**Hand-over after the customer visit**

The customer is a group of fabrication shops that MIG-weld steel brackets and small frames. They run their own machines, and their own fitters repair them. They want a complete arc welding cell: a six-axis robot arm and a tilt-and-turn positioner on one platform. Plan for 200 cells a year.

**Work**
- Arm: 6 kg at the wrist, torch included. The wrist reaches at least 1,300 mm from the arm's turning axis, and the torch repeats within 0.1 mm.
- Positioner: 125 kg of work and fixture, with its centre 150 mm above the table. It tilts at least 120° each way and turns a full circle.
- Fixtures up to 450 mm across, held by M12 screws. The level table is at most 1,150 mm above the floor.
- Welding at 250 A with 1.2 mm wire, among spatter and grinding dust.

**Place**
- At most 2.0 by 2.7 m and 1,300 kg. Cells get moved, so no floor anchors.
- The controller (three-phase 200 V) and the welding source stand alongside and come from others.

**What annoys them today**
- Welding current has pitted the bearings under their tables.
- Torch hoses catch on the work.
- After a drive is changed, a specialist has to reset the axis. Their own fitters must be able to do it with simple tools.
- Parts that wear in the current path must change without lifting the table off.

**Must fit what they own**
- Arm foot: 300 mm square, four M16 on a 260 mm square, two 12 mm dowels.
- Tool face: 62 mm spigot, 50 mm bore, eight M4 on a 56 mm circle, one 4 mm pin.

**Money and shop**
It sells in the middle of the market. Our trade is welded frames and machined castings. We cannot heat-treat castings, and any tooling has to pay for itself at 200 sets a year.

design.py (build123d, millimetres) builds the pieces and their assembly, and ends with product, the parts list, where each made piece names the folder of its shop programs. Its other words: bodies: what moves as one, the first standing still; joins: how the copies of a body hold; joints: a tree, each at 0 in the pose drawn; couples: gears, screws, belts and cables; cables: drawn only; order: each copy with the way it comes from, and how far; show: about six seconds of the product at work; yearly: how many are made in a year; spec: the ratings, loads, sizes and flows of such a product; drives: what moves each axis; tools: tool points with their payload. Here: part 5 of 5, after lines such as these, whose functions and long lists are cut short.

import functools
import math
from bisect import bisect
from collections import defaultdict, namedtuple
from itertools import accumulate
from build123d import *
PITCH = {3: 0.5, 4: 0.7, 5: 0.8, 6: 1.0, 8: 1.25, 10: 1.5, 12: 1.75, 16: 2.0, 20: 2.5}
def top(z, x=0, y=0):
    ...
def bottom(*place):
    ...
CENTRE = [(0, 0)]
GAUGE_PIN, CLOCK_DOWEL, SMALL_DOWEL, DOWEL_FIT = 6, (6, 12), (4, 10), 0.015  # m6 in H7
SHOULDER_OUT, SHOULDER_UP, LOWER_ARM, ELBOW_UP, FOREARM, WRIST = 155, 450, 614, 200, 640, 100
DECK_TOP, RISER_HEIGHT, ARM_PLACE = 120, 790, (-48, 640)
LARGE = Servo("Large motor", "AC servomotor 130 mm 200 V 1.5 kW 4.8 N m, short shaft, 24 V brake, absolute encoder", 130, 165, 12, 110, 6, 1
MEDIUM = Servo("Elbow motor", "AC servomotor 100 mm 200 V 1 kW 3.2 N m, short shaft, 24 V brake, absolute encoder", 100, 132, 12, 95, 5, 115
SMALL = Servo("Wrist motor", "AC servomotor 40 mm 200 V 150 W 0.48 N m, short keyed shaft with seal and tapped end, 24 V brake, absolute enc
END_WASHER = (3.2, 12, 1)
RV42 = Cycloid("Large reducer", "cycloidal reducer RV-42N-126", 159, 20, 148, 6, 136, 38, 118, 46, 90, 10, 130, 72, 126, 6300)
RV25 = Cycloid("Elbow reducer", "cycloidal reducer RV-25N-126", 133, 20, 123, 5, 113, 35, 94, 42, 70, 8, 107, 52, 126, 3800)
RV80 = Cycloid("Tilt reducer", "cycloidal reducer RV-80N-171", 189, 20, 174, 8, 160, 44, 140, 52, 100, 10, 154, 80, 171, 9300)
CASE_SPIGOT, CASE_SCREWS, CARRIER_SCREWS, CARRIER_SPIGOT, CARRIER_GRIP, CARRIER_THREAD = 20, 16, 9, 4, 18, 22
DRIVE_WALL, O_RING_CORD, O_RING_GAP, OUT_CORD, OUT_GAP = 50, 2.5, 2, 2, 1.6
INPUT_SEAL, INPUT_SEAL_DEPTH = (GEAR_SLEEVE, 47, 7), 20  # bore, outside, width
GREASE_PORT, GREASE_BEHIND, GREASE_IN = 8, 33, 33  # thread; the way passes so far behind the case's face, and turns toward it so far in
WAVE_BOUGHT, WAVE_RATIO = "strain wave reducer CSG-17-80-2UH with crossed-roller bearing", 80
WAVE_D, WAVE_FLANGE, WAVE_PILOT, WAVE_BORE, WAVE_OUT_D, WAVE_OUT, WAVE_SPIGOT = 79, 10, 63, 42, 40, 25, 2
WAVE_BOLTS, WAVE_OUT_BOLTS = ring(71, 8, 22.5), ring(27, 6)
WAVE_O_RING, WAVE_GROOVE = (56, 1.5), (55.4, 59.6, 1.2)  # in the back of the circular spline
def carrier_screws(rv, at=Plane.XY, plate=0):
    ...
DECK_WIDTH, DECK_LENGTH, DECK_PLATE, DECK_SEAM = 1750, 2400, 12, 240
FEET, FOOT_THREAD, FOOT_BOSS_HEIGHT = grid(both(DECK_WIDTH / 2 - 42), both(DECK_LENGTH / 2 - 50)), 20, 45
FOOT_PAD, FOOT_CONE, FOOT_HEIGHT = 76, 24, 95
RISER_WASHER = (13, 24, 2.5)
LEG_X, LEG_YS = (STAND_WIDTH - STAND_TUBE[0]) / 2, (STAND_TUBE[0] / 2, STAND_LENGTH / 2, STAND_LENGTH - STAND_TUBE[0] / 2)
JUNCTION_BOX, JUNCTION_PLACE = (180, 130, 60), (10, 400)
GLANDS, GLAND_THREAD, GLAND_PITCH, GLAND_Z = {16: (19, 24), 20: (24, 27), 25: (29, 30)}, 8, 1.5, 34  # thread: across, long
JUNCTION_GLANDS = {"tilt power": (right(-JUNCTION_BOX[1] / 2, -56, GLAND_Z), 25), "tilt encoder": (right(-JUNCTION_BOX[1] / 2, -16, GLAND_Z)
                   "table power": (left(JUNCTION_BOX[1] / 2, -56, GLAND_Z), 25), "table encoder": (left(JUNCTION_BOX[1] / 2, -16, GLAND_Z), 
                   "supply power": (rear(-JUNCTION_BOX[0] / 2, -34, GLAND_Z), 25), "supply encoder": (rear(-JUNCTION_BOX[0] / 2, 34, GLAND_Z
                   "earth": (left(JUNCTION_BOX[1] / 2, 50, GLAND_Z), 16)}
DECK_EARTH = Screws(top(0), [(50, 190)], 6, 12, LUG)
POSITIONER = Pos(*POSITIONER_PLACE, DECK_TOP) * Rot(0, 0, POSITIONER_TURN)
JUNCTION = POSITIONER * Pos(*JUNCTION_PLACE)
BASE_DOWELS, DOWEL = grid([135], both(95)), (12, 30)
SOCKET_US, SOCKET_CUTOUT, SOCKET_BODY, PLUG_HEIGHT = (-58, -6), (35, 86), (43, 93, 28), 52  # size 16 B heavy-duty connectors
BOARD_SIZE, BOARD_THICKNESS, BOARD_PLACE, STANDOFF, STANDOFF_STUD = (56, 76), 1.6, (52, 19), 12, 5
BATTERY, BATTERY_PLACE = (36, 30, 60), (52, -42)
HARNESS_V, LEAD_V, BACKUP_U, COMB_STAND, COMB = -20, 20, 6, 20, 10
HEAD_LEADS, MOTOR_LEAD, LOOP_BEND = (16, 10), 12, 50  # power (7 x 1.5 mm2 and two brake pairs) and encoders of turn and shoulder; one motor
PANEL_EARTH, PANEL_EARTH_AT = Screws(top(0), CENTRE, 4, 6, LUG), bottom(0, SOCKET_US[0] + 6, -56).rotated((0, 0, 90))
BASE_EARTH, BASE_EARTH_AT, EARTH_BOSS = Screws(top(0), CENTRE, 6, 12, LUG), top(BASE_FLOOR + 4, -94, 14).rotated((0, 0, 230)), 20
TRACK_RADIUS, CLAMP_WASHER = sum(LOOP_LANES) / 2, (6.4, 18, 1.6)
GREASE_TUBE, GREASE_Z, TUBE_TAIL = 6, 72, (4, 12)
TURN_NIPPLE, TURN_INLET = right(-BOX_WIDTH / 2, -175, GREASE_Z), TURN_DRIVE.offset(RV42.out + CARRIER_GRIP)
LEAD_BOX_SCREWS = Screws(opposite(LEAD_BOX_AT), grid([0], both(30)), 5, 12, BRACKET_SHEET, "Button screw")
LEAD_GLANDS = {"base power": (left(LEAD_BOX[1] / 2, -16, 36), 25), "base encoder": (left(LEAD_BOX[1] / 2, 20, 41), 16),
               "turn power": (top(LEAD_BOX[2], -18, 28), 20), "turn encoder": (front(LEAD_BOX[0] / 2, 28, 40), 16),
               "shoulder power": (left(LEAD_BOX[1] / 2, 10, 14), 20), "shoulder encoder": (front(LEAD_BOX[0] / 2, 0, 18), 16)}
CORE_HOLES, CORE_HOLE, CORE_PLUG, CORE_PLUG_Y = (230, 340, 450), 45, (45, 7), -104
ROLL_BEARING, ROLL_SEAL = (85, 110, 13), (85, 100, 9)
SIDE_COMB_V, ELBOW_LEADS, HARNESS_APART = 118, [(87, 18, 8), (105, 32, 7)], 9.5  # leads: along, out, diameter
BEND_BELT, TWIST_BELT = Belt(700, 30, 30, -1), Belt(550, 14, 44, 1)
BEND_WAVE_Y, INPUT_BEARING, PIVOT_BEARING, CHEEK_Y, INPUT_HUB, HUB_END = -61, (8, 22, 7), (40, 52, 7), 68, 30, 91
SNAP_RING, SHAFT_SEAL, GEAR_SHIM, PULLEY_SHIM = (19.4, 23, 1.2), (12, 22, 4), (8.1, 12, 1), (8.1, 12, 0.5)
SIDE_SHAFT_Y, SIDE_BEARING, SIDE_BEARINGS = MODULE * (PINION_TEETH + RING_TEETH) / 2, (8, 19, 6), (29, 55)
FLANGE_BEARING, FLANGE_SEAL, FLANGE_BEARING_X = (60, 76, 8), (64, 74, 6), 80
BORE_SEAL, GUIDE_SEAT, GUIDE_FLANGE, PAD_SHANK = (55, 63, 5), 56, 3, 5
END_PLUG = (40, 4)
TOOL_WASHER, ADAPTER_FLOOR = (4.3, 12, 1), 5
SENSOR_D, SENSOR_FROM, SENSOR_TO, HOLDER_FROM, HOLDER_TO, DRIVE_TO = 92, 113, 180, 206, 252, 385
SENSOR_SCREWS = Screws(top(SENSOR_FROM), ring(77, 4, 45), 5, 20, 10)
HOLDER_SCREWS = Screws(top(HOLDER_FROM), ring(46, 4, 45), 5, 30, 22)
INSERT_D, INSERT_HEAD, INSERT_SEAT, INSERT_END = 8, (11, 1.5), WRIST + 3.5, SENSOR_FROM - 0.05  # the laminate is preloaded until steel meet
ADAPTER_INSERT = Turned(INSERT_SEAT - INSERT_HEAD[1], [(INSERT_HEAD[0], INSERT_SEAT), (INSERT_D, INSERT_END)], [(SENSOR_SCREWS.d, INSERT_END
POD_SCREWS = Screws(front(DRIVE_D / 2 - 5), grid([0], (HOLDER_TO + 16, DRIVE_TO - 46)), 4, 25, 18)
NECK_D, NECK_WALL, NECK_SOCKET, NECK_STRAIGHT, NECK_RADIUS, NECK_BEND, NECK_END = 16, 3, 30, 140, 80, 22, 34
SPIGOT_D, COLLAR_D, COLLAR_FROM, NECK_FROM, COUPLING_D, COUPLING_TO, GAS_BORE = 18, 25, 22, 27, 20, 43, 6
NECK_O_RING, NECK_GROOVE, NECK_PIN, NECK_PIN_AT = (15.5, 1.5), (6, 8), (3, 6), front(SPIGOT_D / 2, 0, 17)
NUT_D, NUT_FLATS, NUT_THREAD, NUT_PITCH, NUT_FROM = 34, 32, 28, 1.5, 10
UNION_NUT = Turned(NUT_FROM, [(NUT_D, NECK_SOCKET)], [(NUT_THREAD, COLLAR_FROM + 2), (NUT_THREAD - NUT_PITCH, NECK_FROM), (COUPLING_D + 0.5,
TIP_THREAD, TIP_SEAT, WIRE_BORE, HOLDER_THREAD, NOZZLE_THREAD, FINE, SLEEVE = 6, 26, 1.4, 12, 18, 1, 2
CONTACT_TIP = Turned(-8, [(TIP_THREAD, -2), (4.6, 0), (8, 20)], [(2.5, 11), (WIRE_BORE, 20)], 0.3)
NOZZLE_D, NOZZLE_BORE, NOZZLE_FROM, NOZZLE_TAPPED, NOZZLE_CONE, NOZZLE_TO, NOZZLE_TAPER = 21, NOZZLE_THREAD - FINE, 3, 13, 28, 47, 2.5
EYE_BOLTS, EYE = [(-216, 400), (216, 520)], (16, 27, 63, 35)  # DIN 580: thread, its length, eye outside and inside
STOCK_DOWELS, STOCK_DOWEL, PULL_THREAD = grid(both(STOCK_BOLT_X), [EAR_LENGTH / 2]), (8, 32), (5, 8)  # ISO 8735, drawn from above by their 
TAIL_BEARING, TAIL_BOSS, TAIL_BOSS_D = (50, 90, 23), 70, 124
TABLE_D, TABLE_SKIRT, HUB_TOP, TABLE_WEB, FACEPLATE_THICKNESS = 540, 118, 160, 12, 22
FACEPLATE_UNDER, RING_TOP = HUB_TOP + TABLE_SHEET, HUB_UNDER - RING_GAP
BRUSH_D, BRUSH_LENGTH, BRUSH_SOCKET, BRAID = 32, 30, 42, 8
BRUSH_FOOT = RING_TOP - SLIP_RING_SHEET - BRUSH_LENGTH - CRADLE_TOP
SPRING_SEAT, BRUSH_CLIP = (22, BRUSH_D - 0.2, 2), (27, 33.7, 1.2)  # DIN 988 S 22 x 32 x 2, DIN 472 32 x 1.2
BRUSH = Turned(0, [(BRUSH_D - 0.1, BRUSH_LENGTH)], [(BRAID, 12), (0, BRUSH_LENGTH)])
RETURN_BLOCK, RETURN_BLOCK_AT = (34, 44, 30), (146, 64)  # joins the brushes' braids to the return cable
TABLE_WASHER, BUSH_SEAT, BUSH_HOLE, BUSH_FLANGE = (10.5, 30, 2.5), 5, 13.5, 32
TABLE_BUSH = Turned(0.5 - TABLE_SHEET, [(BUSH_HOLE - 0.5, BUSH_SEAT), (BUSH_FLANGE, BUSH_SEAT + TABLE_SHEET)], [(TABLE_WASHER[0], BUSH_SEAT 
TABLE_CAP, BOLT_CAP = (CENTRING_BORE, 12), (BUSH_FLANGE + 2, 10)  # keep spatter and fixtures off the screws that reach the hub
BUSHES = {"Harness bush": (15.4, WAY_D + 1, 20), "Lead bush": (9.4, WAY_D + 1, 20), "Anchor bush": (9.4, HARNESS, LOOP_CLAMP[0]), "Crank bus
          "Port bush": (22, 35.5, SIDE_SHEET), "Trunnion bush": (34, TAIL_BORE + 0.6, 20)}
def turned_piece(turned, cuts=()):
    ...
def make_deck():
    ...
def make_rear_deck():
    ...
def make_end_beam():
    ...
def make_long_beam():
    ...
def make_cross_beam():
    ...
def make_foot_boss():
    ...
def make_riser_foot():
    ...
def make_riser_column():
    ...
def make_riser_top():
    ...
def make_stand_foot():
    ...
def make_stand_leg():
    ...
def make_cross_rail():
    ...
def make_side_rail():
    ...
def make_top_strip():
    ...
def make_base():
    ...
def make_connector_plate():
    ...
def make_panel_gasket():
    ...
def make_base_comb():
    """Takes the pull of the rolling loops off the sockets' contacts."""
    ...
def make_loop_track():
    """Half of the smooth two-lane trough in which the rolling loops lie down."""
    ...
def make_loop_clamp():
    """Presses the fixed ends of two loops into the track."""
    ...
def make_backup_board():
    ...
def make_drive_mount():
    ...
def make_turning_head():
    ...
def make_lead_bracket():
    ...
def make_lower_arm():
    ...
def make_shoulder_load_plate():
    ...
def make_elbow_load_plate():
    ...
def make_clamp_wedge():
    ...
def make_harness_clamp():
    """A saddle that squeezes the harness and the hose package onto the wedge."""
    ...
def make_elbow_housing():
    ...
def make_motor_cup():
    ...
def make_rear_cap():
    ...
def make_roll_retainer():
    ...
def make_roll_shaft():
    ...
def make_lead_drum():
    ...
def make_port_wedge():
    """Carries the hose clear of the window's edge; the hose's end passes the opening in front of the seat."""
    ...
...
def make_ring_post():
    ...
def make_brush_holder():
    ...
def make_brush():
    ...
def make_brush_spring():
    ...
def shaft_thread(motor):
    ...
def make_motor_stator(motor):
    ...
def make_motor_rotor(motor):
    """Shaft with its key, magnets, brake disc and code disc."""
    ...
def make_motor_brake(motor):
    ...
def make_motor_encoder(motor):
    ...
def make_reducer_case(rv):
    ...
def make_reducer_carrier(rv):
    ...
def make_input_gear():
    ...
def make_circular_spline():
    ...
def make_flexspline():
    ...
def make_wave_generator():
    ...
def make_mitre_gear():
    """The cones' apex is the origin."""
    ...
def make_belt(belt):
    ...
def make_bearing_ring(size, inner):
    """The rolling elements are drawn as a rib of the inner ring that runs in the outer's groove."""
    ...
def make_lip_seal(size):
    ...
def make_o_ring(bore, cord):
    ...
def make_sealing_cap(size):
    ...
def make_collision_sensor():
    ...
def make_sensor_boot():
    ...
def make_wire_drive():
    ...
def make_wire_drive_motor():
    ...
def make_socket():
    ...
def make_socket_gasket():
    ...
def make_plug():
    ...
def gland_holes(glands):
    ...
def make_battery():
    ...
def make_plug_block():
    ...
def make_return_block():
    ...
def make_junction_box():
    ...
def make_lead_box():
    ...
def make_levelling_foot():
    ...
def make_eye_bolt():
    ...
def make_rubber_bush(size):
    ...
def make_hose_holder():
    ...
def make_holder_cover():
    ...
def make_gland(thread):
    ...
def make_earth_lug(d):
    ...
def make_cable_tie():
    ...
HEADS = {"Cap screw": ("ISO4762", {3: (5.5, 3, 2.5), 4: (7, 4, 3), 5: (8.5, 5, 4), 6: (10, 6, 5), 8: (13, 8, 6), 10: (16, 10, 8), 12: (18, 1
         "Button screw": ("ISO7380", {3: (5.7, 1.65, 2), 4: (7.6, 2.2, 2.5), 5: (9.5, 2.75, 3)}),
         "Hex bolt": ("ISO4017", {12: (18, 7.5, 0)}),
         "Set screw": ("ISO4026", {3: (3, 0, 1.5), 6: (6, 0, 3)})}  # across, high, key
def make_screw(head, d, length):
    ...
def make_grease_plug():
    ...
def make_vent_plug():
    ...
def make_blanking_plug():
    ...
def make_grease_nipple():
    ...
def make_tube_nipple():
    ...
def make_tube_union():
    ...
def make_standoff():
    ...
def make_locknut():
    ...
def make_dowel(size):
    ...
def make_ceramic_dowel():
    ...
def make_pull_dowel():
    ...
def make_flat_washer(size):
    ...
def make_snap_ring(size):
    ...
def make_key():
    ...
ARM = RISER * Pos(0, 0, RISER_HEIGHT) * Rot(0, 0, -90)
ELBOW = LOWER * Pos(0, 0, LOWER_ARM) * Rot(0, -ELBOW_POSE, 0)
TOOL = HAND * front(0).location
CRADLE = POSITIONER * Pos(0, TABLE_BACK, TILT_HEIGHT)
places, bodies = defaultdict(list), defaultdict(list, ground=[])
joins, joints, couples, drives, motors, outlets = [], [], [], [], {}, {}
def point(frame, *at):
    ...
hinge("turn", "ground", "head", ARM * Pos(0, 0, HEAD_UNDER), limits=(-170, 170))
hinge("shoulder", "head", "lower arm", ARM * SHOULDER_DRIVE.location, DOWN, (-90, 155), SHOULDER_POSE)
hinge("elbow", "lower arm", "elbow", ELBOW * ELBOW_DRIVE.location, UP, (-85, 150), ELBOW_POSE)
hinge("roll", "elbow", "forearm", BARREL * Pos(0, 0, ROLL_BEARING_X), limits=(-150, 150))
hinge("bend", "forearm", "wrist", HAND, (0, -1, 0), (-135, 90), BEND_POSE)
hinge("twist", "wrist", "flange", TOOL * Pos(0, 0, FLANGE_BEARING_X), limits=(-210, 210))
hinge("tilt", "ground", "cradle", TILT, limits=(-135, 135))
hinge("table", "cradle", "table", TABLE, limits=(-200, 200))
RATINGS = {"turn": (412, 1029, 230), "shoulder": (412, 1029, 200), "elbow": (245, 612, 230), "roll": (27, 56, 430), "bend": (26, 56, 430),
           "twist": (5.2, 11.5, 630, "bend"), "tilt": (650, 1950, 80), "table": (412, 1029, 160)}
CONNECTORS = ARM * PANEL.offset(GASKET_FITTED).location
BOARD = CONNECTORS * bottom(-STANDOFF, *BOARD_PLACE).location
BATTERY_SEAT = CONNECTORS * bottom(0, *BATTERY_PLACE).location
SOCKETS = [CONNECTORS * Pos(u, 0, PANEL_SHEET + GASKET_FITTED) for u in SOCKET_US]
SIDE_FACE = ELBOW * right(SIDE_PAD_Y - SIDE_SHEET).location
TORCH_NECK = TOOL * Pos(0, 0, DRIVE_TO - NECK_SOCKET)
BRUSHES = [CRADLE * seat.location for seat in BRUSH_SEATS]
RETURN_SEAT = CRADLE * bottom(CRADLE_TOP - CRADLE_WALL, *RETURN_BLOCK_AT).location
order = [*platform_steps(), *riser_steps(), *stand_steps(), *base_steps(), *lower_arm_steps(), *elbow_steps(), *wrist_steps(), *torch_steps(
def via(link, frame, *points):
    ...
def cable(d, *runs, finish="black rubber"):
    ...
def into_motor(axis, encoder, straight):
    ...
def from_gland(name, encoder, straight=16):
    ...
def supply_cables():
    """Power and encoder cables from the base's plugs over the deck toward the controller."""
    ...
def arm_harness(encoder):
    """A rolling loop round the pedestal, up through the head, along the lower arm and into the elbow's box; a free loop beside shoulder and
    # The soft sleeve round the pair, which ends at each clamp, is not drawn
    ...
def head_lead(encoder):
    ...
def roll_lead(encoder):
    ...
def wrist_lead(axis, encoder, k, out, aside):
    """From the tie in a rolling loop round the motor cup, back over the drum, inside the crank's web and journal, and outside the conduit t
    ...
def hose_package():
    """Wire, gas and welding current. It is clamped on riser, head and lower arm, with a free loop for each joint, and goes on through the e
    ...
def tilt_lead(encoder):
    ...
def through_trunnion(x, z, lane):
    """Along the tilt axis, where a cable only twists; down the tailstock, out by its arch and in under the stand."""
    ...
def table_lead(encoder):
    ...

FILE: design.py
def over_side_rail(y, z, edge):
    """Out of the stand to the left, and over the deck toward the controller and the welding source."""
    return [*via("ground", POSITIONER, (-215, y, z + 70), (-LEG_X, y, z + 84), (-330, y, z + 62), (-400, y, z + 10)), *via("ground", Pos(0, 0, DECK_TOP), (-760, edge + 10, z + 2), (-DECK_WIDTH / 2, edge, z + 1))]


EARTH_GREEN = "#7aa62c plastic"
BOARD_PLUGS = {"J1": (-14, 22), "J2": (12, 22), "J3": (-7, -22)}  # battery, spare battery, encoders
cables = [
    *supply_cables(), hose_package(),
    *[lead(encoder) for lead in (arm_harness, head_lead, roll_lead, tilt_lead, table_lead) for encoder in (0, 1)],
    *[cable(16, from_gland("supply", encoder), over_side_rail(JUNCTION_PLACE[1] + v, 8, edge)) for encoder, v, edge in ((0, -34, -770), (1, 34, -720))],
    cable(MOTOR_LEAD, from_gland("turn", 0), via("head", ARM, (-138, 38, 352), (-128, 11, 346)), into_motor("turn", False, 10)),
    cable(7, from_gland("turn", 1), via("head", ARM, (-4, 122, 384), (0, 100, 418)), into_motor("turn", True, 22)),
    cable(MOTOR_LEAD, from_gland("shoulder", 0), via("head", ARM, (-86, 153, 449), (-56, 144, 462)), into_motor("shoulder", False, 45)),
    cable(10, from_gland("shoulder", 1), via("head", ARM, (80, 186, 335), (140, 194, 345)), into_motor("shoulder", True, 25)),
    *[cable(d, via("elbow", SIDE_FACE, *[(u, v, out) for v in (163, 135, 104)]), via("elbow", ELBOW, *run), into_motor("elbow", encoder, 22)) for encoder, (u, out, d), run in zip((0, 1), ELBOW_LEADS, [
        [(110, -82, 66), (116, -10, 62), (80, 48, 74), (0, 62, 82), (-90, 62, 66), (-116, 61, 24)], [(124, -88, 52), (118, 10, 0), (84, 100, -60), (30, 122, -88)]])],
    cable(5, via(*outlets["earth"], (0, 0, 0), (0, 0, 15)), via("ground", JUNCTION * Pos(*DECK_EARTH.points[0]), (0, -38, 6), (0, -3.6 * DECK_EARTH.d, 3.5)), finish=EARTH_GREEN),
    cable(3, via("ground", CONNECTORS * PANEL_EARTH_AT.location, (0, -3.6 * PANEL_EARTH.d, 2.5), (0, -22, 4), (6, -28, 12), (16, -22, 17)), via("ground", SOCKETS[0], (-7, -37, -21), (-7, -37, -12)), finish=EARTH_GREEN),
    cable(5, via("ground", ARM * BASE_EARTH_AT.location, (0, -3.6 * BASE_EARTH.d, 3.5), (0, -36, 3)), via("ground", ARM, (-165, 60, 19), (-200, 60, 28)), via("ground", SOCKETS[0], (-2, -37, -28), (-2, -37, -12)), finish=EARTH_GREEN),
    cable(GREASE_TUBE, via("ground", ARM * TURN_NIPPLE.location, (0, 0, -26), (0, 0, -45)), via("ground", ARM, (-160, -17, GREASE_Z + 4), (-120, -2, GREASE_Z + 2), (-75, 0, GREASE_Z), (-50, 0, GREASE_Z), (-24, 0, GREASE_Z), (-7, 0, GREASE_Z + 7)),
          via("ground", ARM * TURN_INLET.location, (0, 0, 21), (0, 0, 17)), finish="white plastic"),  # the turn reducer's grease tube
    cable(4, via("flange", TORCH_NECK, (0, 0, 0), (0, 0, 100), (0, 0, NECK_STRAIGHT)), via("flange", TORCH_NECK * NECK_TIP, (0, 0, -NECK_END), (0, 0, -14), (0, 0, TIP_SEAT + CONTACT_TIP.start)), finish="steel"),  # the wire's liner
    *[wrist_lead(*lead) for lead in (("twist", False, 0, -1, 1), ("twist", True, 5, 1, 1), ("bend", False, 1, -1, -1), ("bend", True, 4, 1, -1))],
    *[cable(1.5, via("ground", BATTERY_SEAT, (u, -BATTERY[1] / 2, 40), (u, -24, 40)), via("ground", BOARD * Pos(u, 0), (*BOARD_PLUGS["J1"], 18), (*BOARD_PLUGS["J1"], BOARD_THICKNESS)), finish=colour)
      for u, colour in ((0, "red plastic"), (2.5, "black plastic"))],
    cable(4, via("ground", BOARD, (*BOARD_PLUGS["J3"], BOARD_THICKNESS), (*BOARD_PLUGS["J3"], 22)), via("ground", SOCKETS[1], (36, 20, -66), *[(BACKUP_U - SOCKET_US[1], 0, z) for z in (-54, -42, -12)])),
    cable(4, via("flange", TOOL, (SENSOR_D / 2, 0, SENSOR_TO - 8), (58, 0, SENSOR_TO), (52, 0, 205), (76, 0, 226), (44, 0, 244), (40, 0, HOLDER_TO + 4)), finish="white plastic"),
    *[cable(BRAID, via("cradle", brush, (0, 0, BRUSH_FOOT + BRUSH.inside[0][1]), (0, 0, -34), (0, 0, -50)), via("cradle", CRADLE, *sag), via("cradle", RETURN_SEAT, (*stud_at, 44), (*stud_at, RETURN_BLOCK[2])), finish="copper")
      for brush, sag, stud_at in zip(BRUSHES, ([(156, 8, 38), (156, 28, 28), (156, 48, 36)], [(139, -58, 30), (138, -30, 18), (137, 14, 18), (137, 40, 28)]), ((10, 8), (-9, 14)))],
    cable(15, via("cradle", RETURN_SEAT, (0, -10, RETURN_BLOCK[2]), (0, -10, 40)), via("cradle", CRADLE, (132, 77, 22), (98, 81, 9), (58, 86, 9), (20, 102, 8)), through_trunnion(5.5, 7, 24),
          via("ground", POSITIONER, (-30, 715, 44), (-130, 700, 48)), over_side_rail(700, 8, -480))]  # the welding return, H01N2-D 50 mm2


# ---------------------------------------------------------------- Pieces

BLUE, BLACK, DECK_GREY, MOTOR_BLACK = "#4677d2 paint", "#222326 paint", "#5d5e5c paint", "#1b1b1d paint"
STEEL, IRON, CAST_ALLOY, ALLOY = "mild steel S235", "cast iron", "aluminium A356", "aluminium 6061-T6"  # the foundry treats the five cast links to T6
MADE = [
    ("structural steel S355", DECK_GREY, ["Deck", "Rear deck"]),
    (STEEL, BLACK, ["End beam", "Long beam", "Cross beam", "Foot boss", "Riser foot", "Riser column", "Riser top", "Stand foot", "Stand leg", "Cross rail", "Side rail", "Top strip"]),
    (STEEL, BLUE, ["Lead bracket", "Stock cover"]),
    (STEEL, "zinc steel", ["Motor plate"]),
    ("structural steel S355", "zinc steel", ["Shoulder load plate", "Elbow load plate"]),
    ("stainless steel 304", "steel", ["Tail shim"]),
    (STEEL, "brass", ["Faceplate"]),  # the finish is yellow-passivated zinc
    (IRON, BLUE, ["Base", "Bed", "Headstock", "Tailstock", "Cradle", "Table hub"]),
    ("ductile iron", "blackened steel", ["Drive mount", "Tilt mount", "Roll shaft"]),
    (CAST_ALLOY, BLUE, ["Turning head", "Lower arm", "Elbow housing", "Forearm", "Right fork cover", "Left fork cover", "Wrist body"]),
    (ALLOY, BLUE, ["Connector plate", "Side plate", "Motor cup", "Roll retainer", "Wrist nose", "Seal ring"]),
    (ALLOY, "aluminium", ["Bend motor pulley", "Bend pulley", "Twist motor pulley", "Twist pulley", "Input cap", "Torch holder"]),
    ("steel C45", "blackened steel", ["Input shaft", "Wrist trunnion", "Bearing spacer", "Gear spacer", "Tail trunnion"]),
    ("alloy steel 42CrMo4", "blackened steel", ["Pinion shaft", "Ring gear", "Scissor gear", "Tool flange"]),
    ("alloy steel 42CrMo4", "steel", ["Seal sleeve"]),
    ("copper", "copper", ["Torch neck", "Contact tip", "Gas nozzle", "Slip ring", "Ring post"]),
    ("brass C360", "brass", ["Tip holder", "Neck coupling", "Union nut"]),
    ("phenolic laminate", "brown plastic", ["Torch adapter", "Brush holder", "Table insulator"]),
    ("PC-ABS V0", BLUE.replace("paint", "plastic"), ["Rear cap", "Side box"]),
    ("PA12", "black plastic", ["Harness clamp", "Clamp wedge", "Base comb", "Side comb", "Loop track", "Loop clamp", "Port wedge", "Port cap", "Lead drum", "Conduit tube"]),
    ("acetal (POM)", "black plastic", ["Hose guide"]),
    ("phosphor bronze", "bronze", ["Thrust pad"]),
    ("rubber NBR", "black rubber", ["Panel gasket", "Bulkhead gasket"]),
    ("spring steel", "steel", ["Brush spring", "Scissor spring"]),
    ("FR4", "green plastic", ["Backup board"])]


def bought(name, finish, material, grams, threads=()):
    return {"bought": name, "finish": finish, "material": material, "grams": round(grams, 1), **({"threads": list(threads)} if threads else {})}


def threaded(at, points, d, depth, male=False, pitch=None):
    return [{"male": male, "d": d, "pitch": pitch or PITCH[d], "from": point(at.location, u, v), "to": point(at.location, u, v, -depth)} for u, v in points]


def stud(d, length, at=Plane.XY, pitch=None):
    return threaded(at, CENTRE, d, length, True, pitch)


def gland_threads(glands):
    return [thread for hole in gland_holes(glands) for thread in threaded(*hole[:4], pitch=GLAND_PITCH)]


pieces = {name: {"folder": name.lower().replace(" ", "_"), "material": material, "finish": finish} for material, finish, names in MADE for name in names}
pieces["Tip holder"]["threads"] = threaded(top(TIP_SEAT), CENTRE, TIP_THREAD, 10) + stud(HOLDER_THREAD, 14, top(14), FINE)
pieces["Contact tip"]["threads"] = stud(TIP_THREAD, 6, top(-2))
pieces["Union nut"]["threads"] = threaded(bottom(NUT_FROM), CENTRE, NUT_THREAD, UNION_NUT.inside[0][1] - NUT_FROM, pitch=NUT_PITCH)
pieces["Gas nozzle"]["threads"] = threaded(bottom(NOZZLE_FROM), CENTRE, NOZZLE_THREAD, NOZZLE_TAPPED, pitch=FINE)
pieces |= {name: bought(f"split rubber cable grommet {bore:g} x {d:g} x {length:g}", "black rubber", "rubber NBR", round((d * d - bore * bore) * length / 1000, 1))
           for name, (bore, d, length) in BUSHES.items()}
pieces |= {f"Gland {d}": bought(f"cable gland M{d} x {GLAND_PITCH}, IP68", "black plastic", "PA6", d / 2, stud(d, GLAND_THREAD, pitch=GLAND_PITCH)) for d in GLANDS}
pieces |= {f"Earth lug {screw.d}": bought(f"earth ring terminal M{screw.d}, toothed", "zinc steel", "copper", screw.d / 3) for screw in (PANEL_EARTH, DECK_EARTH)}
for unit in (LARGE, MEDIUM, SMALL):
    pieces |= {f"{unit.name} stator": bought(unit.bought, MOTOR_BLACK, "steel", 0.62 * unit.grams),
               f"{unit.name} rotor": bought(unit.bought, "steel", "steel", 0.22 * unit.grams, threaded(*shaft_thread(unit)[:4])),
               f"{unit.name} brake": bought(unit.bought, "zinc steel", "steel", 0.12 * unit.grams),
               f"{unit.name} encoder": bought(unit.bought, MOTOR_BLACK, "aluminium", 0.04 * unit.grams)}
for unit in (RV42, RV25, RV80):
    pieces |= {f"{unit.name} case": bought(unit.bought, "blackened steel", "steel", 0.38 * unit.grams),
               f"{unit.name} carrier": bought(unit.bought, "steel", "steel", 0.59 * unit.grams, threaded(top(unit.out), carrier_screws(unit).points, unit.out_screw, CARRIER_THREAD)),
               f"{unit.name} input gear": bought(unit.bought, "steel", "steel", 0.03 * unit.grams),
               f"{unit.name} O-ring": {"bought": f"ORING {unit.o_ring}x{O_RING_CORD}"}, f"{unit.name} face ring": {"bought": f"ORING {unit.out_o_ring}x{OUT_CORD}"}}
for unit, sold_as, grams in (("Roll bearing", "thin ball bearing 6817-2RS 85 x 110 x 13", 270), ("Pivot bearing", "thin ball bearing 6808-2RS 40 x 52 x 7", 34),
                             ("Input bearing", "ball bearing 608-2Z 8 x 22 x 7", 12), ("Side bearing", "open ball bearing 698 8 x 19 x 6", 7),
                             ("Flange bearing", "crossed-roller bearing RA6008 60 x 76 x 8", 90), ("Tail bearing", "self-aligning ball bearing 2210-2RS 50 x 90 x 23", 570)):
    pieces |= {f"{unit} {ring_of} ring": bought(sold_as, "steel", "steel", grams / 2) for ring_of in ("inner", "outer")}
pieces |= {name: {"bought": f"{HEADS[name.rpartition(' ')[0]][0]} {name.rpartition(' ')[2]}"} for name in places if name.rpartition(" ")[0] in HEADS}
pieces |= {
    "Circular spline": bought(WAVE_BOUGHT, "blackened steel", "steel", 430),
    "Flexspline": bought(WAVE_BOUGHT, "steel", "steel", 180, threaded(top(WAVE_OUT), WAVE_OUT_BOLTS, 5, 10)),
    "Wave generator": bought(WAVE_BOUGHT, "steel", "steel", 70),
    "Mitre gear": bought("mitre gear module 1.25, 20 teeth, bore 8 with keyway, case hardened, lapped in pairs, 3 N m", "steel", "steel", 22),
    "Gear shim": bought("shim ring 8 x 12 x 1, from a set in steps of 0.02", "steel", "steel", 0.5),
    "Pulley shim": bought("shim ring 8 x 12 x 0.5", "steel", "steel", 0.3),
    "Wave O-ring": {"bought": "ORING {:g}x{:g}".format(*WAVE_O_RING)},
    "Neck O-ring": {"bought": "ORING {:g}x{:g}".format(*NECK_O_RING), "material": "rubber FKM"},
    "Shaft seal": bought("lip seal 12 x 22 x 4", "black rubber", "rubber FKM", 2),
    "Bend belt": bought(f"timing belt HTD {BEND_BELT.length}-5M-9", "black rubber", "rubber CR", 24),
    "Twist belt": bought(f"timing belt HTD {TWIST_BELT.length}-5M-9", "black rubber", "rubber CR", 20),
    "Input seal": bought("lip seal 32 x 47 x 7", "black rubber", "rubber NBR", 12),
    "Roll seal": bought("lip seal 85 x 100 x 9", "black rubber", "rubber NBR", 30),
    "Flange seal": bought("lip seal 64 x 74 x 6", "black rubber", "rubber NBR", 12),
    "Bore seal": bought("lip seal 55 x 63 x 5", "black rubber", "rubber NBR", 8),
    "Neck sleeve": bought("spatter sleeve 16 x 2, silicone on braided glass, 260 C", "#55565a rubber", "silicone", 25),
    "Nut boot": bought("insulating boot 34 to 20, silicone", "#55565a rubber", "silicone", 8),
    "Nozzle insulator": bought("gas nozzle insulator M12 x 1 to M18 x 1, glass-bonded mica, 500 C", "#d8d4c8 plastic", "glass", 6,
                               threaded(top(14), CENTRE, HOLDER_THREAD, 14, pitch=FINE) + stud(NOZZLE_THREAD, 9, top(14), FINE)),
    "Brush": bought("copper-graphite earthing brush 32 x 30 with 25 mm2 braid and lug, 160 A", "#6b4a3a plastic", "copper", 130),
    "Return block": bought("insulated stud terminal block 300 A, with cover", "black plastic", "PA6", 140),
    "Brush circlip": {**bought("internal circlip DIN 472 32 x 1.2", "blackened steel", "spring steel", 2), "flexible": True},
    "Cable tie": {**bought("cable tie 2.5 x 200", "black plastic", "PA6", 0.5), "flexible": True},
    "Snap ring": {**bought("internal snap ring clip SB 22", "blackened steel", "spring steel", 1), "flexible": True},
    "End plug": bought("sealing end cap 40 x 4", "black rubber", "rubber NBR", 8),
    "Core plug": bought("sealing end cap 45 x 7", "black rubber", "rubber NBR", 14),
    "Collision sensor": bought("torch collision sensor, hollow, with 24 V break contact", "aluminium", "aluminium", 1100, threaded(HOLDER_SCREWS.at, HOLDER_SCREWS.points, HOLDER_SCREWS.d, 12)),
    "Sensor boot": bought("collision sensor boot 58 x 84", "black rubber", "rubber NBR", 40),
    "Wire drive": bought("push-pull torch drive 42 V for 1.2 mm wire, 280 A, keyed shank, current block insulated from its case", "#4a4845 plastic", "aluminium", 800,
                         stud(NUT_THREAD, COLLAR_FROM - NUT_FROM + 1, top(DRIVE_TO - NECK_SOCKET + COLLAR_FROM), NUT_PITCH) + threaded(POD_SCREWS.at, POD_SCREWS.points, POD_SCREWS.d, 10)),
    "Wire drive motor": bought("wire drive motor module 42 V 100 W", "aluminium", "aluminium", 350),
    "Socket": bought("heavy-duty bulkhead socket size 16 B, 250 V, 6 poles 40 A, 36 poles 10 A and earth, with locking clip", "grey paint", "aluminium", 200),
    "Socket gasket": bought("flange gasket for socket size 16 B", "black rubber", "rubber NBR", 3),
    "Plug": bought("heavy-duty plug size 16 B, keyed, side entry", "grey paint", "aluminium", 260),
    "Battery": bought("lithium battery pack 3.6 V 5.4 Ah, primary, fused", "black plastic", "ABS", 70),
    "Standoff": bought("hexagon spacer M3 x 12, male and female", "brass", "brass", 2, threaded(top(STANDOFF), CENTRE, 3, 7) + stud(3, STANDOFF_STUD)),
    "Lead box": bought("terminal box 76 x 96 x 58, IP65, with brass inserts", "#e8951c plastic", "PC", 220, threaded(bottom(0), LEAD_BOX_SCREWS.points, LEAD_BOX_SCREWS.d, 9) + gland_threads(LEAD_GLANDS)),
    "Plug block": bought("pluggable terminal block, keyed, 24 poles 250 V 25 A and 24 signal poles", "green plastic", "PA6", 90),
    "Junction box": bought("terminal box 180 x 130 x 60, IP65", "#d6d2bc paint", "steel", 1200, gland_threads(JUNCTION_GLANDS)),
    "Levelling foot": bought("levelling foot M20, 76 mm pad", "zinc steel", "steel", 650, stud(FOOT_THREAD, FOOT_HEIGHT - FOOT_CONE - 10, top(FOOT_HEIGHT))),
    "Eye bolt": bought("eye bolt DIN 580 M16", "zinc steel", "steel", 280, stud(*EYE[:2])),
    "Grease plug": bought("hexagon screw plug M8, precoated with thread sealant", "zinc steel", "steel", 8, stud(GREASE_PORT, 10)),
    "Vent plug": bought("hexagon socket screw plug M8 with collar, precoated with thread sealant", "zinc steel", "steel", 6, stud(GREASE_PORT, 10)),
    "Blanking plug": bought("push-in blanking plug with head, for a 4 mm hole", "black rubber", "rubber NBR", 0.3),
    "Grease nipple": bought("grease nipple M8 x 1.25", "zinc steel", "steel", 9, stud(GREASE_PORT, 10)),
    "Tube nipple": bought("bulkhead grease nipple M8 with barbed tail for 6 x 4 tube", "zinc steel", "steel", 11, stud(GREASE_PORT, 10)),
    "Tube union": bought("barbed union M8 for 6 x 4 tube, precoated with thread sealant", "brass", "brass", 9, stud(GREASE_PORT, 10)),
    "Hose holder": bought("clamp half DIN 3015-1 size 3, smooth bore 21.3, for hose", "black plastic", "PP", 10),
    "Holder cover": bought("cover plate DIN 3015-1 size 3", "zinc steel", "steel", 32),
    "Adapter insert": bought("headed threaded insert M5 x 11, steel, knurled, to press in from behind", "zinc steel", "steel", 3,
                             threaded(top(INSERT_END), CENTRE, SENSOR_SCREWS.d, INSERT_END - ADAPTER_INSERT.start)),
    "Table bush": bought("insulating flanged bush for M10, glass-epoxy G-11", "#a9b58a plastic", "phenolic laminate", 3.5),
    "Table cap": bought("sealing end cap 120 x 12", "black rubber", "silicone", 30),
    "Bolt cap": bought("sealing end cap 34 x 10", "black rubber", "silicone", 3.5),
    "Key": bought("parallel key DIN 6885 A 3 x 3 x 8", "steel", "steel", 0.5),
    "End washer": bought("shaft end washer 3.2 x 12 x 1, hardened", "zinc steel", "steel", 0.8),
    "Washer M10": bought("wide washer ISO 7093 M10", "zinc steel", "steel", 12),
    "Washer M6": bought("wide washer ISO 7093 M6", "zinc steel", "steel", 2.8),
    "Washer M4": bought("wide washer ISO 7093 M4, 300 HV", "zinc steel", "steel", 0.8),
    "Spring seat": bought("support ring DIN 988 S 22 x 32 x 2", "blackened steel", "spring steel", 6.6),
    "Washer M12": {"bought": "ISO7089 M12"},
    "Locknut": {"bought": "ISO4032 M20"},
    "Dowel 12": {"bought": "ISO2338 12x30"},
    "Pull dowel": bought("dowel pin ISO 8735 8 x 32, hardened, with M5 pull thread and air flat", "steel", "steel", 11, threaded(top(STOCK_DOWEL[1]), CENTRE, *PULL_THREAD)),
    "Ceramic dowel": bought("insulating dowel pin 12 x 30, ground zirconia", "white plastic", "ceramic", 20),
    "Dowel 6": {"bought": "ISO2338 6x12"},
    "Dowel 4": {"bought": "ISO2338 4x10"},
    "Dowel 3": {"bought": "ISO2338 3x6"}}


def torch_to(*angles, seconds, **positioner):
    return {"move": {**dict(zip(RATINGS, angles)), **positioner}, "seconds": seconds}


def placed(name, piece):
    return [place * piece for place in places[name]]


if __name__ == "__main__":
    assembly = Compound(children=[
        *placed("Deck", make_deck()),  # Deck
        *placed("Rear deck", make_rear_deck()),  # Rear deck
        *placed("End beam", make_end_beam()),  # End beam
        *placed("Long beam", make_long_beam()),  # Long beam
        *placed("Cross beam", make_cross_beam()),  # Cross beam
        *placed("Foot boss", make_foot_boss()),  # Foot boss
        *placed("Levelling foot", make_levelling_foot()),  # Levelling foot
        *placed("Locknut", make_locknut()),  # Locknut
        *placed("Riser foot", make_riser_foot()),  # Riser foot
        *placed("Riser column", make_riser_column()),  # Riser column
        *placed("Riser top", make_riser_top()),  # Riser top
        *placed("Hose holder", make_hose_holder()),  # Hose holder
        *placed("Holder cover", make_holder_cover()),  # Holder cover
        *placed("Washer M12", make_flat_washer(RISER_WASHER)),  # Washer M12
        *placed("Dowel 12", make_dowel(DOWEL)),  # Dowel 12
        *placed("Stand foot", make_stand_foot()),  # Stand foot
        *placed("Stand leg", make_stand_leg()),  # Stand leg
        *placed("Side rail", make_side_rail()),  # Side rail
        *placed("Cross rail", make_cross_rail()),  # Cross rail
        *placed("Top strip", make_top_strip()),  # Top strip
        *placed("Junction box", make_junction_box()),  # Junction box
        *placed("Gland 25", make_gland(25)),  # Gland 25
        *placed("Gland 20", make_gland(20)),  # Gland 20
        *placed("Gland 16", make_gland(16)),  # Gland 16
        *placed("Earth lug 6", make_earth_lug(6)),  # Earth lug 6
        *placed("Turning head", make_turning_head()),  # Turning head
        *placed("Drive mount", make_drive_mount()),  # Drive mount
        *placed("Grease nipple", make_grease_nipple()),  # Grease nipple
        *placed("Grease plug", make_grease_plug()),  # Grease plug
        *placed("Vent plug", make_vent_plug()),  # Vent plug
        *placed("Blanking plug", make_blanking_plug()),  # Blanking plug
        *placed("Large motor stator", make_motor_stator(LARGE)),  # Large motor stator
        *placed("Large motor rotor", make_motor_rotor(LARGE)),  # Large motor rotor
        *placed("Large motor brake", make_motor_brake(LARGE)),  # Large motor brake
        *placed("Large motor encoder", make_motor_encoder(LARGE)),  # Large motor encoder
        *placed("Input seal", make_lip_seal(INPUT_SEAL)),  # Input seal
        *placed("Large reducer O-ring", make_o_ring(RV42.o_ring, O_RING_CORD)),  # Large reducer O-ring
        *placed("Large reducer case", make_reducer_case(RV42)),  # Large reducer case
        *placed("Large reducer carrier", make_reducer_carrier(RV42)),  # Large reducer carrier
        *placed("Large reducer input gear", make_input_gear()),  # Large reducer input gear

        *placed("Large reducer face ring", make_o_ring(RV42.out_o_ring, OUT_CORD)),  # Large reducer face ring
        *placed("Dowel 6", make_dowel(CLOCK_DOWEL)),  # Dowel 6
        *placed("Harness bush", make_rubber_bush(BUSHES["Harness bush"])),  # Harness bush
        *placed("Lead bush", make_rubber_bush(BUSHES["Lead bush"])),  # Lead bush
        *placed("Base", make_base()),  # Base
        *placed("Tube union", make_tube_union()),  # Tube union
        *placed("Tube nipple", make_tube_nipple()),  # Tube nipple
        *placed("Loop track", make_loop_track()),  # Loop track
        *placed("Loop clamp", make_loop_clamp()),  # Loop clamp
        *placed("Anchor bush", make_rubber_bush(BUSHES["Anchor bush"])),  # Anchor bush
        *placed("Connector plate", make_connector_plate()),  # Connector plate
        *placed("Socket gasket", make_socket_gasket()),  # Socket gasket
        *placed("Socket", make_socket()),  # Socket
        *placed("Earth lug 4", make_earth_lug(4)),  # Earth lug 4
        *placed("Base comb", make_base_comb()),  # Base comb
        *placed("Battery", make_battery()),  # Battery
        *placed("Standoff", make_standoff()),  # Standoff
        *placed("Backup board", make_backup_board()),  # Backup board
        *placed("Lead bracket", make_lead_bracket()),  # Lead bracket
        *placed("Lead box", make_lead_box()),  # Lead box
        *placed("Panel gasket", make_panel_gasket()),  # Panel gasket
        *placed("Plug", make_plug()),  # Plug
        *placed("Lower arm", make_lower_arm()),  # Lower arm
        *placed("Shoulder load plate", make_shoulder_load_plate()),  # Shoulder load plate
        *placed("Elbow load plate", make_elbow_load_plate()),  # Elbow load plate
        *placed("Core plug", make_sealing_cap(CORE_PLUG)),  # Core plug
        *placed("Harness clamp", make_harness_clamp()),  # Harness clamp
        *placed("Clamp wedge", make_clamp_wedge()),  # Clamp wedge
        *placed("Washer M6", make_flat_washer(CLAMP_WASHER)),  # Washer M6
        *placed("Elbow housing", make_elbow_housing()),  # Elbow housing
        *placed("Elbow motor stator", make_motor_stator(MEDIUM)),  # Elbow motor stator
        *placed("Elbow motor rotor", make_motor_rotor(MEDIUM)),  # Elbow motor rotor
        *placed("Elbow motor brake", make_motor_brake(MEDIUM)),  # Elbow motor brake
        *placed("Elbow motor encoder", make_motor_encoder(MEDIUM)),  # Elbow motor encoder
        *placed("Elbow reducer O-ring", make_o_ring(RV25.o_ring, O_RING_CORD)),  # Elbow reducer O-ring
        *placed("Elbow reducer case", make_reducer_case(RV25)),  # Elbow reducer case
        *placed("Elbow reducer carrier", make_reducer_carrier(RV25)),  # Elbow reducer carrier
        *placed("Elbow reducer input gear", make_input_gear()),  # Elbow reducer input gear
        *placed("Elbow reducer face ring", make_o_ring(RV25.out_o_ring, OUT_CORD)),  # Elbow reducer face ring
        *placed("Roll shaft", make_roll_shaft()),  # Roll shaft
        *placed("Lead drum", make_lead_drum()),  # Lead drum
        *placed("Crank bush", make_rubber_bush(BUSHES["Crank bush"])),  # Crank bush
        *placed("Roll bearing inner ring", make_bearing_ring(ROLL_BEARING, True)),  # Roll bearing inner ring
        *placed("Roll bearing outer ring", make_bearing_ring(ROLL_BEARING, False)),  # Roll bearing outer ring
        *placed("Roll retainer", make_roll_retainer()),  # Roll retainer
        *placed("Roll seal", make_lip_seal(ROLL_SEAL)),  # Roll seal
        *placed("Motor cup", make_motor_cup()),  # Motor cup
        *placed("Circular spline", make_circular_spline()),  # Circular spline
        *placed("Wave generator", make_wave_generator()),  # Wave generator
        *placed("Flexspline", make_flexspline()),  # Flexspline
        *placed("Wave O-ring", make_o_ring(*WAVE_O_RING)),  # Wave O-ring
        *placed("Wrist motor stator", make_motor_stator(SMALL)),  # Wrist motor stator
        *placed("Wrist motor rotor", make_motor_rotor(SMALL)),  # Wrist motor rotor
        *placed("Wrist motor brake", make_motor_brake(SMALL)),  # Wrist motor brake
        *placed("Wrist motor encoder", make_motor_encoder(SMALL)),  # Wrist motor encoder
        *placed("Forearm", make_forearm()),  # Forearm
        *placed("Conduit tube", make_conduit_tube()),  # Conduit tube
        *placed("Bulkhead gasket", make_bulkhead_gasket()),  # Bulkhead gasket
        *placed("Port wedge", make_port_wedge()),  # Port wedge
        *placed("Port cap", make_port_cap()),  # Port cap
        *placed("Rear cap", make_rear_cap()),  # Rear cap
        *placed("Side plate", make_side_plate()),  # Side plate
        *placed("Plug block", make_plug_block()),  # Plug block
        *placed("Port bush", make_rubber_bush(BUSHES["Port bush"])),  # Port bush
        *placed("Side comb", make_side_comb()),  # Side comb
        *placed("Cable tie", make_cable_tie()),  # Cable tie
        *placed("Side box", make_side_box()),  # Side box
        *placed("Pinion shaft", make_pinion_shaft()),  # Pinion shaft
        *placed("Side bearing inner ring", make_bearing_ring(SIDE_BEARING, True)),  # Side bearing inner ring
        *placed("Side bearing outer ring", make_bearing_ring(SIDE_BEARING, False)),  # Side bearing outer ring
        *placed("Bearing spacer", make_bearing_spacer()),  # Bearing spacer
        *placed("Gear spacer", make_gear_spacer()),  # Gear spacer
        *placed("Gear shim", make_flat_washer(GEAR_SHIM)),  # Gear shim
        *placed("Tool flange", make_tool_flange()),  # Tool flange
        *placed("Flange bearing inner ring", make_bearing_ring(FLANGE_BEARING, True)),  # Flange bearing inner ring
        *placed("Flange bearing outer ring", make_bearing_ring(FLANGE_BEARING, False)),  # Flange bearing outer ring
        *placed("Wrist nose", make_wrist_nose()),  # Wrist nose
        *placed("Thrust pad", make_thrust_pad()),  # Thrust pad
        *placed("Ring gear", make_ring_gear()),  # Ring gear
        *placed("Scissor gear", make_scissor_gear()),  # Scissor gear
        *placed("Scissor spring", make_scissor_spring()),  # Scissor spring
        *placed("Wrist body", make_wrist_body()),  # Wrist body
        *placed("Mitre gear", make_mitre_gear()),  # Mitre gear
        *placed("Pivot bearing inner ring", make_bearing_ring(PIVOT_BEARING, True)),  # Pivot bearing inner ring
        *placed("Pivot bearing outer ring", make_bearing_ring(PIVOT_BEARING, False)),  # Pivot bearing outer ring
        *placed("Hose guide", make_hose_guide()),  # Hose guide
        *placed("Bore seal", make_lip_seal(BORE_SEAL)),  # Bore seal
        *placed("Dowel 4", make_dowel(SMALL_DOWEL)),  # Dowel 4
        *placed("Seal ring", make_seal_ring()),  # Seal ring
        *placed("Flange seal", make_lip_seal(FLANGE_SEAL)),  # Flange seal
        *placed("Input shaft", make_input_shaft()),  # Input shaft
        *placed("Input bearing inner ring", make_bearing_ring(INPUT_BEARING, True)),  # Input bearing inner ring
        *placed("Input bearing outer ring", make_bearing_ring(INPUT_BEARING, False)),  # Input bearing outer ring
        *placed("Seal sleeve", make_seal_sleeve()),  # Seal sleeve
        *placed("Shaft seal", make_lip_seal(SHAFT_SEAL)),  # Shaft seal
        *placed("Input cap", make_input_cap()),  # Input cap
        *placed("Snap ring", make_snap_ring(SNAP_RING)),  # Snap ring
        *placed("End plug", make_sealing_cap(END_PLUG)),  # End plug
        *placed("Wrist trunnion", make_wrist_trunnion()),  # Wrist trunnion
        *placed("Motor plate", make_motor_plate()),  # Motor plate
        *placed("Pulley shim", make_flat_washer(PULLEY_SHIM)),  # Pulley shim
        *placed("Key", make_key()),  # Key
        *placed("Bend pulley", make_bend_pulley()),  # Bend pulley
        *placed("End washer", make_flat_washer(END_WASHER)),  # End washer
        *placed("Bend belt", make_belt(BEND_BELT)),  # Bend belt
        *placed("Bend motor pulley", make_bend_motor_pulley()),  # Bend motor pulley
        *placed("Right fork cover", make_right_fork_cover()),  # Right fork cover
        *placed("Twist pulley", make_twist_pulley()),  # Twist pulley
        *placed("Twist belt", make_belt(TWIST_BELT)),  # Twist belt
        *placed("Twist motor pulley", make_twist_motor_pulley()),  # Twist motor pulley
        *placed("Left fork cover", make_left_fork_cover()),  # Left fork cover
        *placed("Torch neck", make_torch_neck()),  # Torch neck
        *placed("Neck coupling", make_neck_coupling()),  # Neck coupling
        *placed("Union nut", make_union_nut()),  # Union nut
        *placed("Dowel 3", make_dowel(NECK_PIN)),  # Dowel 3
        *placed("Neck O-ring", make_o_ring(*NECK_O_RING)),  # Neck O-ring
        *placed("Nut boot", make_nut_boot()),  # Nut boot
        *placed("Tip holder", make_tip_holder()),  # Tip holder
        *placed("Neck sleeve", make_neck_sleeve()),  # Neck sleeve
        *placed("Nozzle insulator", make_nozzle_insulator()),  # Nozzle insulator
        *placed("Contact tip", make_contact_tip()),  # Contact tip
        *placed("Gas nozzle", make_gas_nozzle()),  # Gas nozzle
        *placed("Torch adapter", make_torch_adapter()),  # Torch adapter
        *placed("Adapter insert", turned_piece(ADAPTER_INSERT)),  # Adapter insert
        *placed("Washer M4", make_flat_washer(TOOL_WASHER)),  # Washer M4
        *placed("Collision sensor", make_collision_sensor()),  # Collision sensor
        *placed("Sensor boot", make_sensor_boot()),  # Sensor boot
        *placed("Torch holder", make_torch_holder()),  # Torch holder
        *placed("Wire drive", make_wire_drive()),  # Wire drive
        *placed("Wire drive motor", make_wire_drive_motor()),  # Wire drive motor
        *placed("Bed", make_bed()),  # Bed
        *placed("Headstock", make_headstock()),  # Headstock
        *placed("Pull dowel", make_pull_dowel()),  # Pull dowel
        *placed("Tilt mount", make_tilt_mount()),  # Tilt mount
        *placed("Tilt reducer O-ring", make_o_ring(RV80.o_ring, O_RING_CORD)),  # Tilt reducer O-ring
        *placed("Tilt reducer case", make_reducer_case(RV80)),  # Tilt reducer case
        *placed("Tilt reducer carrier", make_reducer_carrier(RV80)),  # Tilt reducer carrier
        *placed("Tilt reducer input gear", make_input_gear()),  # Tilt reducer input gear
        *placed("Tilt reducer face ring", make_o_ring(RV80.out_o_ring, OUT_CORD)),  # Tilt reducer face ring
        *placed("Cradle", make_cradle()),  # Cradle
        *placed("Tail trunnion", make_tail_trunnion()),  # Tail trunnion
        *placed("Trunnion bush", make_rubber_bush(BUSHES["Trunnion bush"])),  # Trunnion bush
        *placed("Tail bearing inner ring", make_bearing_ring(TAIL_BEARING, True)),  # Tail bearing inner ring
        *placed("Tail bearing outer ring", make_bearing_ring(TAIL_BEARING, False)),  # Tail bearing outer ring
        *placed("Tailstock", make_tailstock()),  # Tailstock
        *placed("Tail shim", make_tail_shim()),  # Tail shim
        *placed("Return block", make_return_block()),  # Return block
        *placed("Brush holder", make_brush_holder()),  # Brush holder
        *placed("Brush spring", make_brush_spring()),  # Brush spring
        *placed("Brush", make_brush()),  # Brush
        *placed("Spring seat", make_flat_washer(SPRING_SEAT)),  # Spring seat
        *placed("Washer M10", make_flat_washer(TABLE_WASHER)),  # Washer M10
        *placed("Brush circlip", make_snap_ring(BRUSH_CLIP)),  # Brush circlip
        *placed("Table hub", make_table_hub()),  # Table hub
        *placed("Slip ring", make_slip_ring()),  # Slip ring
        *placed("Faceplate", make_faceplate()),  # Faceplate
        *placed("Table insulator", make_table_insulator()),  # Table insulator
        *placed("Table bush", turned_piece(TABLE_BUSH)),  # Table bush
        *placed("Ceramic dowel", make_ceramic_dowel()),  # Ceramic dowel
        *placed("Ring post", make_ring_post()),  # Ring post
        *placed("Table cap", make_sealing_cap(TABLE_CAP)),  # Table cap
        *placed("Bolt cap", make_sealing_cap(BOLT_CAP)),  # Bolt cap
        *placed("Stock cover", make_stock_cover()),  # Stock cover
        *placed("Eye bolt", make_eye_bolt()),  # Eye bolt
        *placed("Button screw M3x8", make_screw("Button screw", 3, 8)),  # Button screw M3x8
        *placed("Button screw M4x10", make_screw("Button screw", 4, 10)),  # Button screw M4x10
        *placed("Button screw M5x12", make_screw("Button screw", 5, 12)),  # Button screw M5x12
        *placed("Button screw M5x16", make_screw("Button screw", 5, 16)),  # Button screw M5x16
        *placed("Button screw M5x20", make_screw("Button screw", 5, 20)),  # Button screw M5x20
        *placed("Cap screw M3x6", make_screw("Cap screw", 3, 6)),  # Cap screw M3x6
        *placed("Cap screw M3x8", make_screw("Cap screw", 3, 8)),  # Cap screw M3x8
        *placed("Cap screw M3x10", make_screw("Cap screw", 3, 10)),  # Cap screw M3x10
        *placed("Cap screw M4x6", make_screw("Cap screw", 4, 6)),  # Cap screw M4x6
        *placed("Cap screw M4x10", make_screw("Cap screw", 4, 10)),  # Cap screw M4x10
        *placed("Cap screw M4x12", make_screw("Cap screw", 4, 12)),  # Cap screw M4x12
        *placed("Cap screw M4x20", make_screw("Cap screw", 4, 20)),  # Cap screw M4x20
        *placed("Cap screw M4x25", make_screw("Cap screw", 4, 25)),  # Cap screw M4x25
        *placed("Cap screw M5x12", make_screw("Cap screw", 5, 12)),  # Cap screw M5x12
        *placed("Cap screw M5x16", make_screw("Cap screw", 5, 16)),  # Cap screw M5x16
        *placed("Cap screw M5x20", make_screw("Cap screw", 5, 20)),  # Cap screw M5x20
        *placed("Cap screw M5x30", make_screw("Cap screw", 5, 30)),  # Cap screw M5x30
        *placed("Cap screw M5x35", make_screw("Cap screw", 5, 35)),  # Cap screw M5x35
        *placed("Cap screw M6x12", make_screw("Cap screw", 6, 12)),  # Cap screw M6x12
        *placed("Cap screw M6x25", make_screw("Cap screw", 6, 25)),  # Cap screw M6x25
        *placed("Cap screw M6x35", make_screw("Cap screw", 6, 35)),  # Cap screw M6x35
        *placed("Cap screw M6x50", make_screw("Cap screw", 6, 50)),  # Cap screw M6x50
        *placed("Cap screw M8x20", make_screw("Cap screw", 8, 20)),  # Cap screw M8x20
        *placed("Cap screw M8x25", make_screw("Cap screw", 8, 25)),  # Cap screw M8x25
        *placed("Cap screw M8x30", make_screw("Cap screw", 8, 30)),  # Cap screw M8x30
        *placed("Cap screw M8x35", make_screw("Cap screw", 8, 35)),  # Cap screw M8x35
        *placed("Cap screw M8x40", make_screw("Cap screw", 8, 40)),  # Cap screw M8x40
        *placed("Cap screw M10x30", make_screw("Cap screw", 10, 30)),  # Cap screw M10x30
        *placed("Cap screw M10x35", make_screw("Cap screw", 10, 35)),  # Cap screw M10x35
        *placed("Cap screw M10x40", make_screw("Cap screw", 10, 40)),  # Cap screw M10x40
        *placed("Cap screw M12x16", make_screw("Cap screw", 12, 16)),  # Cap screw M12x16
        *placed("Cap screw M16x40", make_screw("Cap screw", 16, 40)),  # Cap screw M16x40
        *placed("Hex bolt M12x20", make_screw("Hex bolt", 12, 20)),  # Hex bolt M12x20
        *placed("Hex bolt M12x35", make_screw("Hex bolt", 12, 35)),  # Hex bolt M12x35
        *placed("Set screw M3x5", make_screw("Set screw", 3, 5)),  # Set screw M3x5
        *placed("Set screw M6x20", make_screw("Set screw", 6, 20)),  # Set screw M6x20
    ])

product = {
    "name": "Arc welding arm with tilt-rotate positioner",
    "yearly": 200,
    "pieces": pieces,
    "bodies": dict(bodies),
    "joins": joins,
    "joints": joints,  # each has its whole range: the controller keeps the arm off its own head and the positioner, behind a guard that is not drawn
    "couples": couples,
    "drives": drives,
    "tools": [{"on": "Tool flange-1", "at": point(TOOL, 0, 0, WRIST), "payload_kg": 6},
              {"on": "Faceplate-1", "at": point(CRADLE, 0, 0, FACEPLATE_UNDER + FACEPLATE_THICKNESS + 150), "payload_kg": 125}],  # work and fixture, with their centre 150 above the plate
    # Rails, all from the controller's cabinet, whose two-channel stop circuit cuts the drives, the brakes and the arc:
    #   motors: eight servo drives, three-phase 200 V; 9 A rated and 28 A peak for each large motor (40 A poles), 7 and 21 A for the elbow (three 10 A poles a phase), 1.6 and 5.6 A for each wrist motor
    #   brakes: 24 V DC, 3.5 A in all, one output an axis, in the motors' power leads
    #   encoders: 5 V DC, 1.2 A in all, one serial input an axis; 3.6 V, under 1 mA, from the battery through the backup board while the cabinet is off
    #   torch, from the welding source through the hose package: 250 A to the contact tip and back by the two brushes, 42 V 3 A for the wire drive, 24 V for the collision switch
    # Turn and shoulder: base sockets, head leads, lead box. Elbow, roll, bend and twist: base sockets, arm harness, plug block. Tilt and table: supply cables, junction box.
    # Earth comes with each power cable: from the power socket to a screw in the base and one on the connector plate, to one on the deck, and to every motor's frame. The welding circuit touches none of them.
    "cables": cables,
    "order": order,
    "show": [torch_to(3, 29, -5, -20, 47, 60, seconds=1.2, tilt=25, table=-30), torch_to(-1, 37, -6, -20, 54, 60, seconds=0.4),
             {"move": {"table": 190}, "seconds": 1.8, "steady": True},
             torch_to(-19, 53, 23, 10, 47, -20, seconds=0.9, tilt=0, table=180), torch_to(-18.5, 56, 20.5, 10, 51, -20, seconds=0.3),
             {**torch_to(-7.5, 42.5, 2, 26, 47.5, -70, seconds=1.3), "steady": True},
             torch_to(0, 0, 0, 0, 0, 0, seconds=1.2, table=0)],
    "spec": {"grams": 1137000, "mates": [["Tool flange-1", "PCD 56"], ["Faceplate-1", "M12"]]},
}
